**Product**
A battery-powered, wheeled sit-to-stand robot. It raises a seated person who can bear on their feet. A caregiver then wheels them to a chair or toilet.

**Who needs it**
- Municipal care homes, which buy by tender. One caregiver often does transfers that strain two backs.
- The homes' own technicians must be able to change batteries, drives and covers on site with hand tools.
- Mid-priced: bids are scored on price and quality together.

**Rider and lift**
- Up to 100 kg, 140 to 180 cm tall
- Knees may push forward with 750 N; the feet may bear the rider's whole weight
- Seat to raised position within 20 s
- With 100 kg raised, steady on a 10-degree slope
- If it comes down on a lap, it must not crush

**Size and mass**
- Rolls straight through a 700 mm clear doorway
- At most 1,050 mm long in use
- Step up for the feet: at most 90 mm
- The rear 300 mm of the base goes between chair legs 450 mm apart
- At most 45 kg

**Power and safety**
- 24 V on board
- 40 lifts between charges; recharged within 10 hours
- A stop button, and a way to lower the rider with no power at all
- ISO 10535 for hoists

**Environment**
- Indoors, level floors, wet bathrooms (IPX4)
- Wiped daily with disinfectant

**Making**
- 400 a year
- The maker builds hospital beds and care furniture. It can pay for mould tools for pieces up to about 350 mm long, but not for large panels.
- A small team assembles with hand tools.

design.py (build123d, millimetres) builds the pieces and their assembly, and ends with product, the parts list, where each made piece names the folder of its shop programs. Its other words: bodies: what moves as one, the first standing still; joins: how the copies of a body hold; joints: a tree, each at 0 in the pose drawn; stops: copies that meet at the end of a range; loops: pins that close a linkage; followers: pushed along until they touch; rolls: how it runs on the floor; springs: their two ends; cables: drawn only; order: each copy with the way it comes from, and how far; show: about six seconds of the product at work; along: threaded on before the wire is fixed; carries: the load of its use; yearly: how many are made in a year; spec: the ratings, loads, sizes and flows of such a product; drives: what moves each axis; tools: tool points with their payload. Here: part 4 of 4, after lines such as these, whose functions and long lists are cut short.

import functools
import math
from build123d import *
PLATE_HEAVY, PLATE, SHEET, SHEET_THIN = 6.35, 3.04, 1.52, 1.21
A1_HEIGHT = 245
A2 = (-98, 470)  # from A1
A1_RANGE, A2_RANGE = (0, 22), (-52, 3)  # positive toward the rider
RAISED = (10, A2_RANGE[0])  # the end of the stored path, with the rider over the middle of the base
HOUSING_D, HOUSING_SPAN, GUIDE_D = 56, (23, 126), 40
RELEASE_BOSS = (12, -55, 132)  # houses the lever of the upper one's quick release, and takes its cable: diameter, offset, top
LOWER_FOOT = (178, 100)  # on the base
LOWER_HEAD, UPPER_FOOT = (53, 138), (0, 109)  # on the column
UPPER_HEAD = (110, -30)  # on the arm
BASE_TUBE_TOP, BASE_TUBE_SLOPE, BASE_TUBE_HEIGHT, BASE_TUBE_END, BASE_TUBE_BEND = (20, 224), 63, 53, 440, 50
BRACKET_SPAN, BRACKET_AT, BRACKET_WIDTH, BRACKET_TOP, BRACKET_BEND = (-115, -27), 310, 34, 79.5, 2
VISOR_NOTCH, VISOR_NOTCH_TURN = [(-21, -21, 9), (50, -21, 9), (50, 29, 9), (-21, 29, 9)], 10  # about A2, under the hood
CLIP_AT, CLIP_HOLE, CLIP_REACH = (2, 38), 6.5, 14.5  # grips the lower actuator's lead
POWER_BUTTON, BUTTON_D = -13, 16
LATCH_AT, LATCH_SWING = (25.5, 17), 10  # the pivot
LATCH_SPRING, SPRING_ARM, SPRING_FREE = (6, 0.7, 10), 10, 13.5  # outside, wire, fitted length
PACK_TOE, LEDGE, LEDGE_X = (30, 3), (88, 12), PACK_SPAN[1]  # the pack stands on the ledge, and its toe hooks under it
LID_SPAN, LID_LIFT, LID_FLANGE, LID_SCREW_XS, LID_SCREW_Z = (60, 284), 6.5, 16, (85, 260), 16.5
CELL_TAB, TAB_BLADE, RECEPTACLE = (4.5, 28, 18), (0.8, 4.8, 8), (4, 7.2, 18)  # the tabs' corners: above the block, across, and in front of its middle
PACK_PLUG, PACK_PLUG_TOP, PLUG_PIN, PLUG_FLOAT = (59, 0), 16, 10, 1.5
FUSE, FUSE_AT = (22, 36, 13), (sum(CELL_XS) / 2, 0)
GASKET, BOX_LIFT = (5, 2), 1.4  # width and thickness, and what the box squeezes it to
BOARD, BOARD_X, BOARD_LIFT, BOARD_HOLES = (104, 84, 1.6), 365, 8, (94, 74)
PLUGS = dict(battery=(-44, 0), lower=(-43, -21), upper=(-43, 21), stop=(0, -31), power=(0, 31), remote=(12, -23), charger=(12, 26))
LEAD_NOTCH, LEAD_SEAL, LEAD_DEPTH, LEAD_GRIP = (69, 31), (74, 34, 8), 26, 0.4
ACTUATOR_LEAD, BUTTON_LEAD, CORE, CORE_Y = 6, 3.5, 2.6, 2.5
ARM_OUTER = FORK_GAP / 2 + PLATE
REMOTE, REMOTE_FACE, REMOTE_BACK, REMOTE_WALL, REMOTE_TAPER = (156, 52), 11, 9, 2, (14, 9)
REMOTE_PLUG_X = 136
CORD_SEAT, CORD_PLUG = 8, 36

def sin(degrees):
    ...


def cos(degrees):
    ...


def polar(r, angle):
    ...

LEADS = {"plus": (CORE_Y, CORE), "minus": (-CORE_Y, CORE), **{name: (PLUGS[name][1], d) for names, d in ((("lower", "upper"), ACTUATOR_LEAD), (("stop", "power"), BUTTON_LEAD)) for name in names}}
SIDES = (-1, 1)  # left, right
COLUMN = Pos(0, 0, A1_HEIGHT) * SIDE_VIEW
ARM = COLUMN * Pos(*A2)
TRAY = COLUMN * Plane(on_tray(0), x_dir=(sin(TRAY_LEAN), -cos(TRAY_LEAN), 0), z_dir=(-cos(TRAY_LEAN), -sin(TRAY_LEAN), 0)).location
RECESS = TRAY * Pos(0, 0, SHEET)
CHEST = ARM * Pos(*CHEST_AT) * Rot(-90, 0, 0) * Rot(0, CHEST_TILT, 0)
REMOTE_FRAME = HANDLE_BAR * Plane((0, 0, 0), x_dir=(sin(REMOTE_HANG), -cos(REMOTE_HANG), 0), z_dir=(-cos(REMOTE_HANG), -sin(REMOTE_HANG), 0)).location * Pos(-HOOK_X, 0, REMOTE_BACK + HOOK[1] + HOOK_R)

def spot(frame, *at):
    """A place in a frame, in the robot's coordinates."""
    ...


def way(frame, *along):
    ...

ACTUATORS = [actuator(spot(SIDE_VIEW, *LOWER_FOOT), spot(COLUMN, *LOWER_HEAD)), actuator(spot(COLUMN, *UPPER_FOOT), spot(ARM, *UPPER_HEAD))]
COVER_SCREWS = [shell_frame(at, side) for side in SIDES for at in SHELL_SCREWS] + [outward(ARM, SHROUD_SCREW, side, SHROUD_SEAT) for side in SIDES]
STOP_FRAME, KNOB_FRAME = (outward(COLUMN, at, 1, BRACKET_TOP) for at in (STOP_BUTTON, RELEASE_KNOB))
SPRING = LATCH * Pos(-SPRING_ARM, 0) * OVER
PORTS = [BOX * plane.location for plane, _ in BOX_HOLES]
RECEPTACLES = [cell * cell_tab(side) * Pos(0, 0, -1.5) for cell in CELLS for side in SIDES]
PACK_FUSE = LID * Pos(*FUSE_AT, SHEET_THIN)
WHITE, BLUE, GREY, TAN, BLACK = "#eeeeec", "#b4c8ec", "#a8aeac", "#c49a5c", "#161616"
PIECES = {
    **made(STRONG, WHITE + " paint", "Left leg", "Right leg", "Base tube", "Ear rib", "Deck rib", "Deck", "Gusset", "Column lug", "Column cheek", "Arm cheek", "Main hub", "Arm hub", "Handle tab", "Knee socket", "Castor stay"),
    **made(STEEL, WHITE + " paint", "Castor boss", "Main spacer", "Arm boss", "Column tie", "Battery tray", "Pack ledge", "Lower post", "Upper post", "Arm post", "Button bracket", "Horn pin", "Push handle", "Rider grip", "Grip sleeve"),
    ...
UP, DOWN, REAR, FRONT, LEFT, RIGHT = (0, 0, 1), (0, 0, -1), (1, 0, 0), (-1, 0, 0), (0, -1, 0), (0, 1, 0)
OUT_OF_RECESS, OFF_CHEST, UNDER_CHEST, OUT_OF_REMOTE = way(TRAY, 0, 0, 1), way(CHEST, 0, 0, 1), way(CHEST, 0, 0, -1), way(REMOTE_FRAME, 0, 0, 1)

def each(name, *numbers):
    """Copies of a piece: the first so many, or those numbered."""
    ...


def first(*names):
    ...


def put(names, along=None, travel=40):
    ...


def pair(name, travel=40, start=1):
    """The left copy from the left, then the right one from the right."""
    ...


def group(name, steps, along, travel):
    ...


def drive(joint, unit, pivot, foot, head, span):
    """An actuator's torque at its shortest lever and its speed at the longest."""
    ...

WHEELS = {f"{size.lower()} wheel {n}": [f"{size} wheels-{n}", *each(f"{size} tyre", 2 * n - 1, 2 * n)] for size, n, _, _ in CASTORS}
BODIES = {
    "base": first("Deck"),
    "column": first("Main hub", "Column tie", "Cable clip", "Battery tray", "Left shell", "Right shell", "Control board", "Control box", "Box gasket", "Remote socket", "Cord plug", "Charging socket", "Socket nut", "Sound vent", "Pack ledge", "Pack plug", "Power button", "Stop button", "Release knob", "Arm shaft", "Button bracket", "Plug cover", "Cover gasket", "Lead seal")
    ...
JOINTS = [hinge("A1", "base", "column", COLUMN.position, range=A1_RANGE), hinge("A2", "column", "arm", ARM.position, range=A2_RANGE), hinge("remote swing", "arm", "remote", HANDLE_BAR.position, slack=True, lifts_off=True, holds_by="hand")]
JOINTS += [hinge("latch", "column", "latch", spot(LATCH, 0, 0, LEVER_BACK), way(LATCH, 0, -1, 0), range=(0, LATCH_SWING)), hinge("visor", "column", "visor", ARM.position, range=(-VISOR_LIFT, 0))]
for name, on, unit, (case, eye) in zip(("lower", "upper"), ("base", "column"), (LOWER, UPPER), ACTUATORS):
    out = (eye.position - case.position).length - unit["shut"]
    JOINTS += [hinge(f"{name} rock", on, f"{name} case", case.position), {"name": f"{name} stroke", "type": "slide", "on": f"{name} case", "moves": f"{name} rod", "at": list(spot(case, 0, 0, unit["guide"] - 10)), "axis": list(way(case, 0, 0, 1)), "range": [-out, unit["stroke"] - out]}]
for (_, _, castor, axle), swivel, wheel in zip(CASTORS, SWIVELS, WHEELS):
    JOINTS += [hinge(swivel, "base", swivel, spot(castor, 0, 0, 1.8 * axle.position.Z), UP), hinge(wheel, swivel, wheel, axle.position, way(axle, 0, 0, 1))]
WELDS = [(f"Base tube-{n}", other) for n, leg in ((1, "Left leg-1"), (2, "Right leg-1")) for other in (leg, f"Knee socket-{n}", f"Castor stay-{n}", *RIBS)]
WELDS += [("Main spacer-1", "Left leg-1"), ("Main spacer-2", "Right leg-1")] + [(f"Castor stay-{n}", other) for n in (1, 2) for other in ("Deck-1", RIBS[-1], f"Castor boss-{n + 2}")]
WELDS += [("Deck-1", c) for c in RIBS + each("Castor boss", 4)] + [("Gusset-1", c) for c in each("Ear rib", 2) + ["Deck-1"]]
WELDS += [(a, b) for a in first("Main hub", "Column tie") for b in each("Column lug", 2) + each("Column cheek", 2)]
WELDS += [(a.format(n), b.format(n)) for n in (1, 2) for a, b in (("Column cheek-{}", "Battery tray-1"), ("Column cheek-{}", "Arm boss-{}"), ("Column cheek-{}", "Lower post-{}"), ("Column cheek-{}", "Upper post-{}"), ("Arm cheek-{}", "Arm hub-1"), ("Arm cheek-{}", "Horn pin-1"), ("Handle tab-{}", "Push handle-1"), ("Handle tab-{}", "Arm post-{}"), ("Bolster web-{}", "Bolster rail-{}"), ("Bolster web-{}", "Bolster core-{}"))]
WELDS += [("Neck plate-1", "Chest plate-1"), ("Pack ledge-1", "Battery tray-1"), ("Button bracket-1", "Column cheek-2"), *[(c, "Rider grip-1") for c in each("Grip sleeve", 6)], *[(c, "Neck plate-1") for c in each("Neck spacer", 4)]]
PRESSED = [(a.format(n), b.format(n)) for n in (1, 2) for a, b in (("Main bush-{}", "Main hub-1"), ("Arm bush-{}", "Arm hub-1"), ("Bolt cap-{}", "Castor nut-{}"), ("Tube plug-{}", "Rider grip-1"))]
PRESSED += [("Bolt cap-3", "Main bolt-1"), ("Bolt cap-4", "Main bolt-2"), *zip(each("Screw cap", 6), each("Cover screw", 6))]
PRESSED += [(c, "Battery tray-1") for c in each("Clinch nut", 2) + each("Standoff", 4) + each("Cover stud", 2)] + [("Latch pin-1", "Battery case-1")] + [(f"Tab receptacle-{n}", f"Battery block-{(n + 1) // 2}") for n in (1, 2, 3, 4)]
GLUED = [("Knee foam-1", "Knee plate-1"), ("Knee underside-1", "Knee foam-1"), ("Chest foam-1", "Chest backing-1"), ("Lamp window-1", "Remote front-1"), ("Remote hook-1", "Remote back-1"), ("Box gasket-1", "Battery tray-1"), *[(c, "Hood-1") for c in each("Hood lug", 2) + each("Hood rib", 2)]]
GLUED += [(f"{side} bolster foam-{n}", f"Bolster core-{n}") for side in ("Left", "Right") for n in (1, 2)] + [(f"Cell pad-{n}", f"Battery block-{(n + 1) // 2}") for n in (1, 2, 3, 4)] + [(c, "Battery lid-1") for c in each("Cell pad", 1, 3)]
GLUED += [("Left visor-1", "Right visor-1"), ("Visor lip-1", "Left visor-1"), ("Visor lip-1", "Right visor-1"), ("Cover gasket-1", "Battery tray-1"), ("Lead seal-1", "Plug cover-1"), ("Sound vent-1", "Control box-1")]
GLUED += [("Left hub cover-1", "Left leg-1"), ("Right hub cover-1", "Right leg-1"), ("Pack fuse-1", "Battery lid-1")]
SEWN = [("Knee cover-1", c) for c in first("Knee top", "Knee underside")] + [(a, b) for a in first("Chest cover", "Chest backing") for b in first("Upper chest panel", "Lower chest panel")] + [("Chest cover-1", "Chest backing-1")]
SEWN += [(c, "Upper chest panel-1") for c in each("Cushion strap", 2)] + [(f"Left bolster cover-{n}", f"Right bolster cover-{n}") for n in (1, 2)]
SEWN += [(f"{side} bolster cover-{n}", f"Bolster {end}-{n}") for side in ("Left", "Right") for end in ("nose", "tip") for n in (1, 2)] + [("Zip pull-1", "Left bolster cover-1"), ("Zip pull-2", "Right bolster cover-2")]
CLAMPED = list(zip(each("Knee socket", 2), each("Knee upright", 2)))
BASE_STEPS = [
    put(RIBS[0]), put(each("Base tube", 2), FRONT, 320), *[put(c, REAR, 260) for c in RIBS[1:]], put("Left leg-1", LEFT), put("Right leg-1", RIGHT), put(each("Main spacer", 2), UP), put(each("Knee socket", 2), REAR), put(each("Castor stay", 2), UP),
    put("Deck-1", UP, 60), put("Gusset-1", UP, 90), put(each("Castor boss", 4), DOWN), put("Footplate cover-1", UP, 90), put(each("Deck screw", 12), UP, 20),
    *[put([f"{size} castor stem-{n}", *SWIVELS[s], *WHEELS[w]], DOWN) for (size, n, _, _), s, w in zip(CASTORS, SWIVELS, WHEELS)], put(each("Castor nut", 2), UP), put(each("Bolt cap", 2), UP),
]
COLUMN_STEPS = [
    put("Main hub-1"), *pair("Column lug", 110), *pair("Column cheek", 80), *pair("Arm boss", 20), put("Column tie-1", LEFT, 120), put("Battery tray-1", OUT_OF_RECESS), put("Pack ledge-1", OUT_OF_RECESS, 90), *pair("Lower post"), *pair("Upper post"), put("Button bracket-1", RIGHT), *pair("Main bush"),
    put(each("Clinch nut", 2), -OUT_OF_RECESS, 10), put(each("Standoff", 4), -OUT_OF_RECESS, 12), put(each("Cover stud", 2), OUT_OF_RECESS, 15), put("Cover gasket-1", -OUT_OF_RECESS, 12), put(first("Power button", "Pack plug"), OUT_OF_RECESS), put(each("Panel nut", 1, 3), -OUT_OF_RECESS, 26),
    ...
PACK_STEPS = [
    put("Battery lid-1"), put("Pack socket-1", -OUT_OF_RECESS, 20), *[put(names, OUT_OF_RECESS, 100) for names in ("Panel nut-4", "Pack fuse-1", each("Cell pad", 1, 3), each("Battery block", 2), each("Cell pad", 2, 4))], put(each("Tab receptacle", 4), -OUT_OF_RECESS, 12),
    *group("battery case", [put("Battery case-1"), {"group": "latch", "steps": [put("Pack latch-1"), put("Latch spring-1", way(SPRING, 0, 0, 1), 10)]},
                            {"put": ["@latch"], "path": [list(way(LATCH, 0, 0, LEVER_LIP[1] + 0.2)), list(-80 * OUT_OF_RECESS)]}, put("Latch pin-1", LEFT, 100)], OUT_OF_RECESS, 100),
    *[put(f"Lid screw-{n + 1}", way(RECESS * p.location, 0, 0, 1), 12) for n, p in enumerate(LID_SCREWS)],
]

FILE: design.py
# Covers and battery go on after the mechanism, and come off with it standing
COVER_STEPS = [
    {"group": "plug cover", "steps": [put("Plug cover-1"), put("Lead seal-1", OUT_OF_RECESS)]},
    {"put": ["@plug cover"], "path": [list(way(TRAY, 0, 0, -9)), list(way(TRAY, 190, 0, 0))]}, put(each("Cover nut", 2), -OUT_OF_RECESS, 12),
    *[{"put": [f"{hand} shell-1"], "turn": {"at": [0, side * 75, A1_HEIGHT - 170], "axis": REAR, "angle": -side * 10}, "path": [[-80, 0, 0], [0, side * 250, 0]]} for hand, side in zip(("Left", "Right"), SIDES)],
    {"group": "visor", "steps": [put("Left visor-1"), put("Right visor-1", RIGHT), put("Visor lip-1", FRONT)]},
    {"put": ["@visor"], "path": [list(way(ARM, *polar(50, VISOR_NOTCH_TURN), 0)), [160, 0, -90], [200, 0, 0]]}, *pair("Visor bush"), *pair("Shaft bolt"),
    {"group": "hood", "steps": [put("Hood-1"), put(each("Hood lug", 2) + each("Hood rib", 2), DOWN, 60)]}, {"put": ["@hood"], "path": [[0, 0, 29], [-42, 0, 56], [0, 0, 260]]},
    *[{"put": [f"{hand} shroud-1"], "path": [[0, side * 25, 0], [40, 0, -130], [0, side * 170, 0]]} for hand, side in zip(("Left", "Right"), SIDES)],
    *[put(f"{name}-{n + 1}", way(frame, 0, 0, 1), 20) for name in ("Cover screw", "Screw cap") for n, frame in enumerate(COVER_SCREWS)],
    put(first("Left hub cover", "Right hub cover"), UP, 110),
    {"group": "battery pack", "steps": PACK_STEPS},
    {"put": ["@battery pack"], "turn": {"at": list(spot(RECESS, LEDGE_X + PLATE, 0, LEDGE[1])), "axis": list(way(RECESS, 0, 1, 0)), "angle": 4}, "path": [list(way(RECESS, -5, 0, 0)), list(100 * OUT_OF_RECESS)]},
]
KNEE_STEPS = [
    put(each("Knee upright", 2), REAR, 60), {"group": "knee pad", "steps": [put("Knee plate-1"), put("Knee foam-1", REAR, 110), put("Knee underside-1", DOWN)]}, {"put": ["@knee pad"], "path": [[0, 0, 92], [200, 0, 0]]},
    put(each("Pad washer", 4), FRONT, 20), put(each("Pad screw", 4), FRONT, 30), put(each("Knee screw", 2), LEFT, 30),
    {"group": "knee cover", "steps": [put("Knee cover-1"), put("Knee top-1", UP, 20)]}, {"put": ["@knee cover"], "path": [[0, 0, 115], [200, 0, 0]]},
]
REMOTE_STEPS = [
    put("Remote front-1"), put("Lamp window-1", OUT_OF_REMOTE, 10), put(each("Move key", 2) + each("Set key", 2), -OUT_OF_REMOTE, 20), put("Remote board-1", -OUT_OF_REMOTE, 20), put("Cord guard-1", -OUT_OF_REMOTE, 20),
    *group("remote back", [put("Remote back-1"), put("Remote hook-1", -OUT_OF_REMOTE, 20)], -OUT_OF_REMOTE, 20), put(each("Remote screw", 2), -OUT_OF_REMOTE, 20),
]
ORDER = [
    *BASE_STEPS, *group("column", COLUMN_STEPS, (-cos(BASE_TUBE_SLOPE), 0, sin(BASE_TUBE_SLOPE)), 200),
    put("Main shaft-1", LEFT, 310), put(each("Set screw", 2), REAR, 20), *pair("Main washer"), *pair("Main bolt"), *pair("Bolt cap", 20, 3),
    put(["Actuator case-1", "Actuator rod-1"], way(ACTUATORS[0][0], 1, 0, 0), 160), put(first("Foot pin", "Fork pin"), LEFT, 60), put(each("E-clip", 1, 4), REAR, 20),
    *COVER_STEPS, *KNEE_STEPS,
    *group("cushion", [put("Chest backing-1"), put("Chest foam-1", OFF_CHEST), put("Chest cover-1", OFF_CHEST, 140), put("Upper chest panel-1", way(CHEST, -1, 0, 0)), put("Lower chest panel-1", way(CHEST, 1, 0, 0)), put(each("Cushion strap", 2), way(CHEST, -1, 0, 0))], way(CHEST, -1, 0, 0), 230), *[put(each(name, 2), UNDER_CHEST, 10) for name in ("Strap washer", "Strap screw")],
    *group("remote", REMOTE_STEPS, way(REMOTE_FRAME, -1, 0, 0), 60), put("Cord plug-1", way(PORTS[0], 0, 0, 1), 20),
]


def on(body, frame, *places):
    return [(body, spot(frame, *at)) for at in places]


def cable(d, finish, *runs):
    """A cable through corner points, each bent as widely as its legs allow."""
    bodies, points = zip(*(corner for run in runs for corner in run))
    legs = [b - a for a, b in zip(points, points[1:])]
    room = [leg.length * (0.9 if k in (0, len(legs) - 1) else 0.48) for k, leg in enumerate(legs)]
    through = [(bodies[0], points[0], legs[0])]
    for k in range(1, len(legs)):
        through += [(bodies[k], points[k] + leg.normalized() * side * min(room[k - 1], room[k]), leg) for side, leg in ((-1, legs[k - 1]), (1, legs[k]))]
    return {"d": d, "finish": finish, "through": [[body, list(at), list(leg.normalized())] for body, at, leg in through + [(bodies[-1], points[-1], legs[-1])]]}


def to_plug(lead, plug, loop):
    """From the bottom of a drip loop, up through the lead seal, and through its window into a socket under the board."""
    x, y, depth = BOARD_X + PLUGS[plug][0], LEADS[lead][0], -BOX_LIFT - LEAD_DEPTH
    return on("column", TRAY, (loop, y, depth), (x, y, depth), (x, y, 0))


def from_port(name, port):
    """A socket's own leads inside the control box."""
    return on("column", port, (0, 0, -13), (0, 0, -13 - (port.position - spot(TRAY, BOARD_X + PLUGS[name][0], 0, 0)).dot(way(TRAY, 1, 0, 0)) / 2)) + on("column", TRAY, (BOARD_X + PLUGS[name][0], PLUGS[name][1], PLUG_TOP))


def to_tab(n, z):
    """Inside the pack: from the height z, behind the blocks, into a receptacle."""
    end = (RECESS.inverse() * RECEPTACLES[n]).position
    return on("column", RECESS, (end.X, end.Y, z), (end.X, end.Y, end.Z - RECEPTACLE[2]))


def from_pack_plug(shift):
    """Behind the tray, past the upper actuator's motor and the plug cover."""
    return on("column", TRAY, (PACK_PLUG[0], shift, SHEET - 12), (PACK_PLUG[0], shift, -26), (120, 26 + shift, -14), (220, 26 + shift, -14), (290, 24 + shift, -47), (402, 3 + shift, -47))


PLUG_TOP = BOARD_LIFT + BOARD[2] + 8
CORD, SLEEVE = GREY + " rubber", [(-196, 86, 494), (-206, 99, 274)]
# Supply: two 12 V 2.9 Ah blocks, linked by a 20 A fuse, give 24 V, 12 A at most, through the pack's socket, 1.5 mm2 leads, the XT30 plug J1 and the 15 A fuse F1.
# +24V, behind the 0.3 A resetting fuse F2: the power button switches it to the 5 V converter, to its own lamp and, through the stop button, to the coil of relay K1 and the precharge resistor.
# VMOT, 24 V 12 A behind K1: the MOSFET bridge Q10 to Q17 drives the lower actuator (J2, 6 poles) and Q20 to Q27 the upper one (J3, 8 poles), 6 A each, by six-core leads.
# +5V, 0.1 A: controller U2, gates U3, comparators U4, shunt amplifiers U6 and U7, the potentiometer and the reed sensor in each actuator (same leads), the buzzer and, through 100 ohms, the remote (seven-core cord).
# The stop button drops K1 and shuts U3, both without the controller, which reads VMOT at each start to find a welded contact. U3 also needs the second contact of a move key.
# U4 bars lifting and leaning forward wherever the two potentiometers put a rider too near the front castors. U5, on +24V, bars both if a potentiometer's return is broken, and stops both drives at 6.6 A.
# The controller checks each potentiometer against the count of its reed pulses. The charging socket takes a 0.4 A lead-acid charger, and nothing moves meanwhile.
# The upper actuator only pushes, so whichever axis lowers the chest support onto a rider, the arm gives way and presses with its own weight alone.
# With no power at all, the red knob pulls the upper actuator's quick release, and its speed brake lets the rider down.
# The plugs on the leads are left undrawn
CABLES = [
    cable(CORE, "red rubber", on("column", RECESS, (PACK_PLUG[0], 7.5, 18), (PACK_PLUG[0], CELL_TAB[1], 18)), to_tab(1, 30)),
    cable(CORE, "black rubber", on("column", RECESS, (PACK_PLUG[0], -7.5, 18), (PACK_PLUG[0] + 3, -38, 11), (170, -38, 11)), to_tab(2, 11)),
    cable(CORE, "red rubber", on("column", PACK_FUSE, (-5, -FUSE[1] / 2, 10), (-5, -34, 10)), on("column", RECESS, (95, -34, 18)), to_tab(0, 16)),
    cable(CORE, "red rubber", on("column", PACK_FUSE, (4, FUSE[1] / 2, 6)), to_tab(3, LID_LIFT + SHEET_THIN + 6)),
    *[cable(CORE, colour, from_pack_plug(LEADS[lead][0]), to_plug(lead, "battery", 402)) for colour, lead in (("red rubber", "plus"), ("black rubber", "minus"))],
    cable(ACTUATOR_LEAD, CORD, on("lower case", ACTUATORS[0][0], (-21, 12, HOUSING_SPAN[1]), (-26, 24, 180)), on("column", COLUMN, *[(CLIP_AT[0] + x, CLIP_AT[1], -ARM_OUTER - CLIP_REACH) for x in (28, -13)]), to_plug("lower", "lower", 414)),
    cable(ACTUATOR_LEAD, CORD, on("upper case", ACTUATORS[1][0], (-44, 0, 46), (-44, 0, 24)), on("column", TRAY, (416, 4, -67)), to_plug("upper", "upper", 416)),
    cable(BUTTON_LEAD, "black rubber", on("column", TRAY, (POWER_BUTTON, 0, SHEET - 24), (POWER_BUTTON + 20, 6, -32), (90, 36, -14), (220, 36, -14), (290, 36, -51), (404, 36, -51)), to_plug("power", "power", 404)),
    cable(BUTTON_LEAD, "black rubber", on("column", STOP_FRAME, (0, 7.5, -22), (0, 40, -22)), on("column", TRAY, (300, -58, -20), (403, -58, -32)), to_plug("stop", "stop", 403)),
    cable(BUTTON_LEAD, "black rubber", from_port("charger", PORTS[1])),
    cable(4.5, CORD, from_port("remote", PORTS[0])),
    cable(5, "black rubber", on("column", KNOB_FRAME, (0, 0, -24), (0, 0, -BRACKET_TOP)), on("upper case", ACTUATORS[1][0], (RELEASE_BOSS[1], 0, RELEASE_BOSS[2]))),
    cable(4.5, CORD, on("remote", REMOTE_FRAME, (REMOTE_PLUG_X, 0, 0), (REMOTE[0] + 50, 0, 0)), on("column", Location(), (-193, 83, 550), (-208, 101, 236), (-182, 70, 170), (-164, 30, 70), (-122, 22, 110)), on("column", PORTS[0], (0, 0, 90), (0, 0, CORD_PLUG + 2))),
    cable(12, "#6c7270 rubber", on("column", Location(), *SLEEVE)),
]


def pose(a1, a2, seconds):
    """The remote keeps hanging plumb, except where the arm tips more than 10 degrees back."""
    return {"move": {"A1": a1, "A2": a2, "remote swing": max(-a1 - a2, -10)}, "seconds": seconds}


product = {
    "name": "Sit-to-stand transfer robot",
    "yearly": 400,
    "pieces": PIECES,
    "bodies": BODIES,
    "joins": [[a, b, how] for how, pairs in (("weld", WELDS), ("press", PRESSED), ("glue", GLUED), ("sew", SEWN), ("clamp", CLAMPED), ("snap", [("Cable clip-1", "Column lug-2")])) for a, b in pairs],
    "joints": JOINTS,
    "loops": [{"between": [f"{name} rod", body], "at": list(eye.position), "axis": RIGHT} for name, body, (_, eye) in zip(("lower", "upper"), ("column", "arm"), ACTUATORS)],
    "drives": [drive("A1", "Actuator", (0, A1_HEIGHT), LOWER_FOOT, LOWER_HEAD, A1_RANGE), drive("A2", "Upper actuator", A2, UPPER_FOOT, UPPER_HEAD, A2_RANGE)],
    "tools": [{"on": "Chest plate-1", "at": list(spot(CHEST, 70, 0, 70)), "payload_kg": 100}],
    "rolls": {"along": [1, 0, 0], "wheels": [[wheel, parts[1]] for wheel, parts in WHEELS.items()]},
    "carries": [{"on": ["Chest plate-1", *each("Bolster core", 2)], "newtons": 981}, {"on": ["Footplate cover-1"], "newtons": 981}, {"on": ["Knee plate-1"], "newtons": 750, "way": FRONT}],
    "springs": [{"copy": "Latch spring-1", "from": ["latch", list(SPRING.position)], "to": ["column", list(spot(SPRING, 0, 0, LATCH_SPRING[2]))]}],
    "stops": [{"joint": "latch", "at": at, "between": first("Pack latch", "Battery case")} for at in (0, LATCH_SWING)] + [{"joint": "visor", "at": 0, "between": first("Visor lip", "Left shell")}],
    "followers": [{"joint": "visor", "between": first("Visor lip", "Horn pin"), "toward": 1}],
    "cables": CABLES,
    "order": ORDER,
    # The controller runs its stored path only while a key is held: it tips the rider forward, then lifts. At its end a rider of 100 kg is steady on a slope of 10 degrees, however the castors trail
    "show": [pose(A1_RANGE[1], 0, 1.2), pose(8, -14, 1.4), pose(*RAISED, 1.8), {"move": {"roll": -300}, "seconds": 1.2}, pose(0, 0, 1.6)],
    "spec": {"grams": 41000, "volts": 24, "size": [None, 615, None]},
}
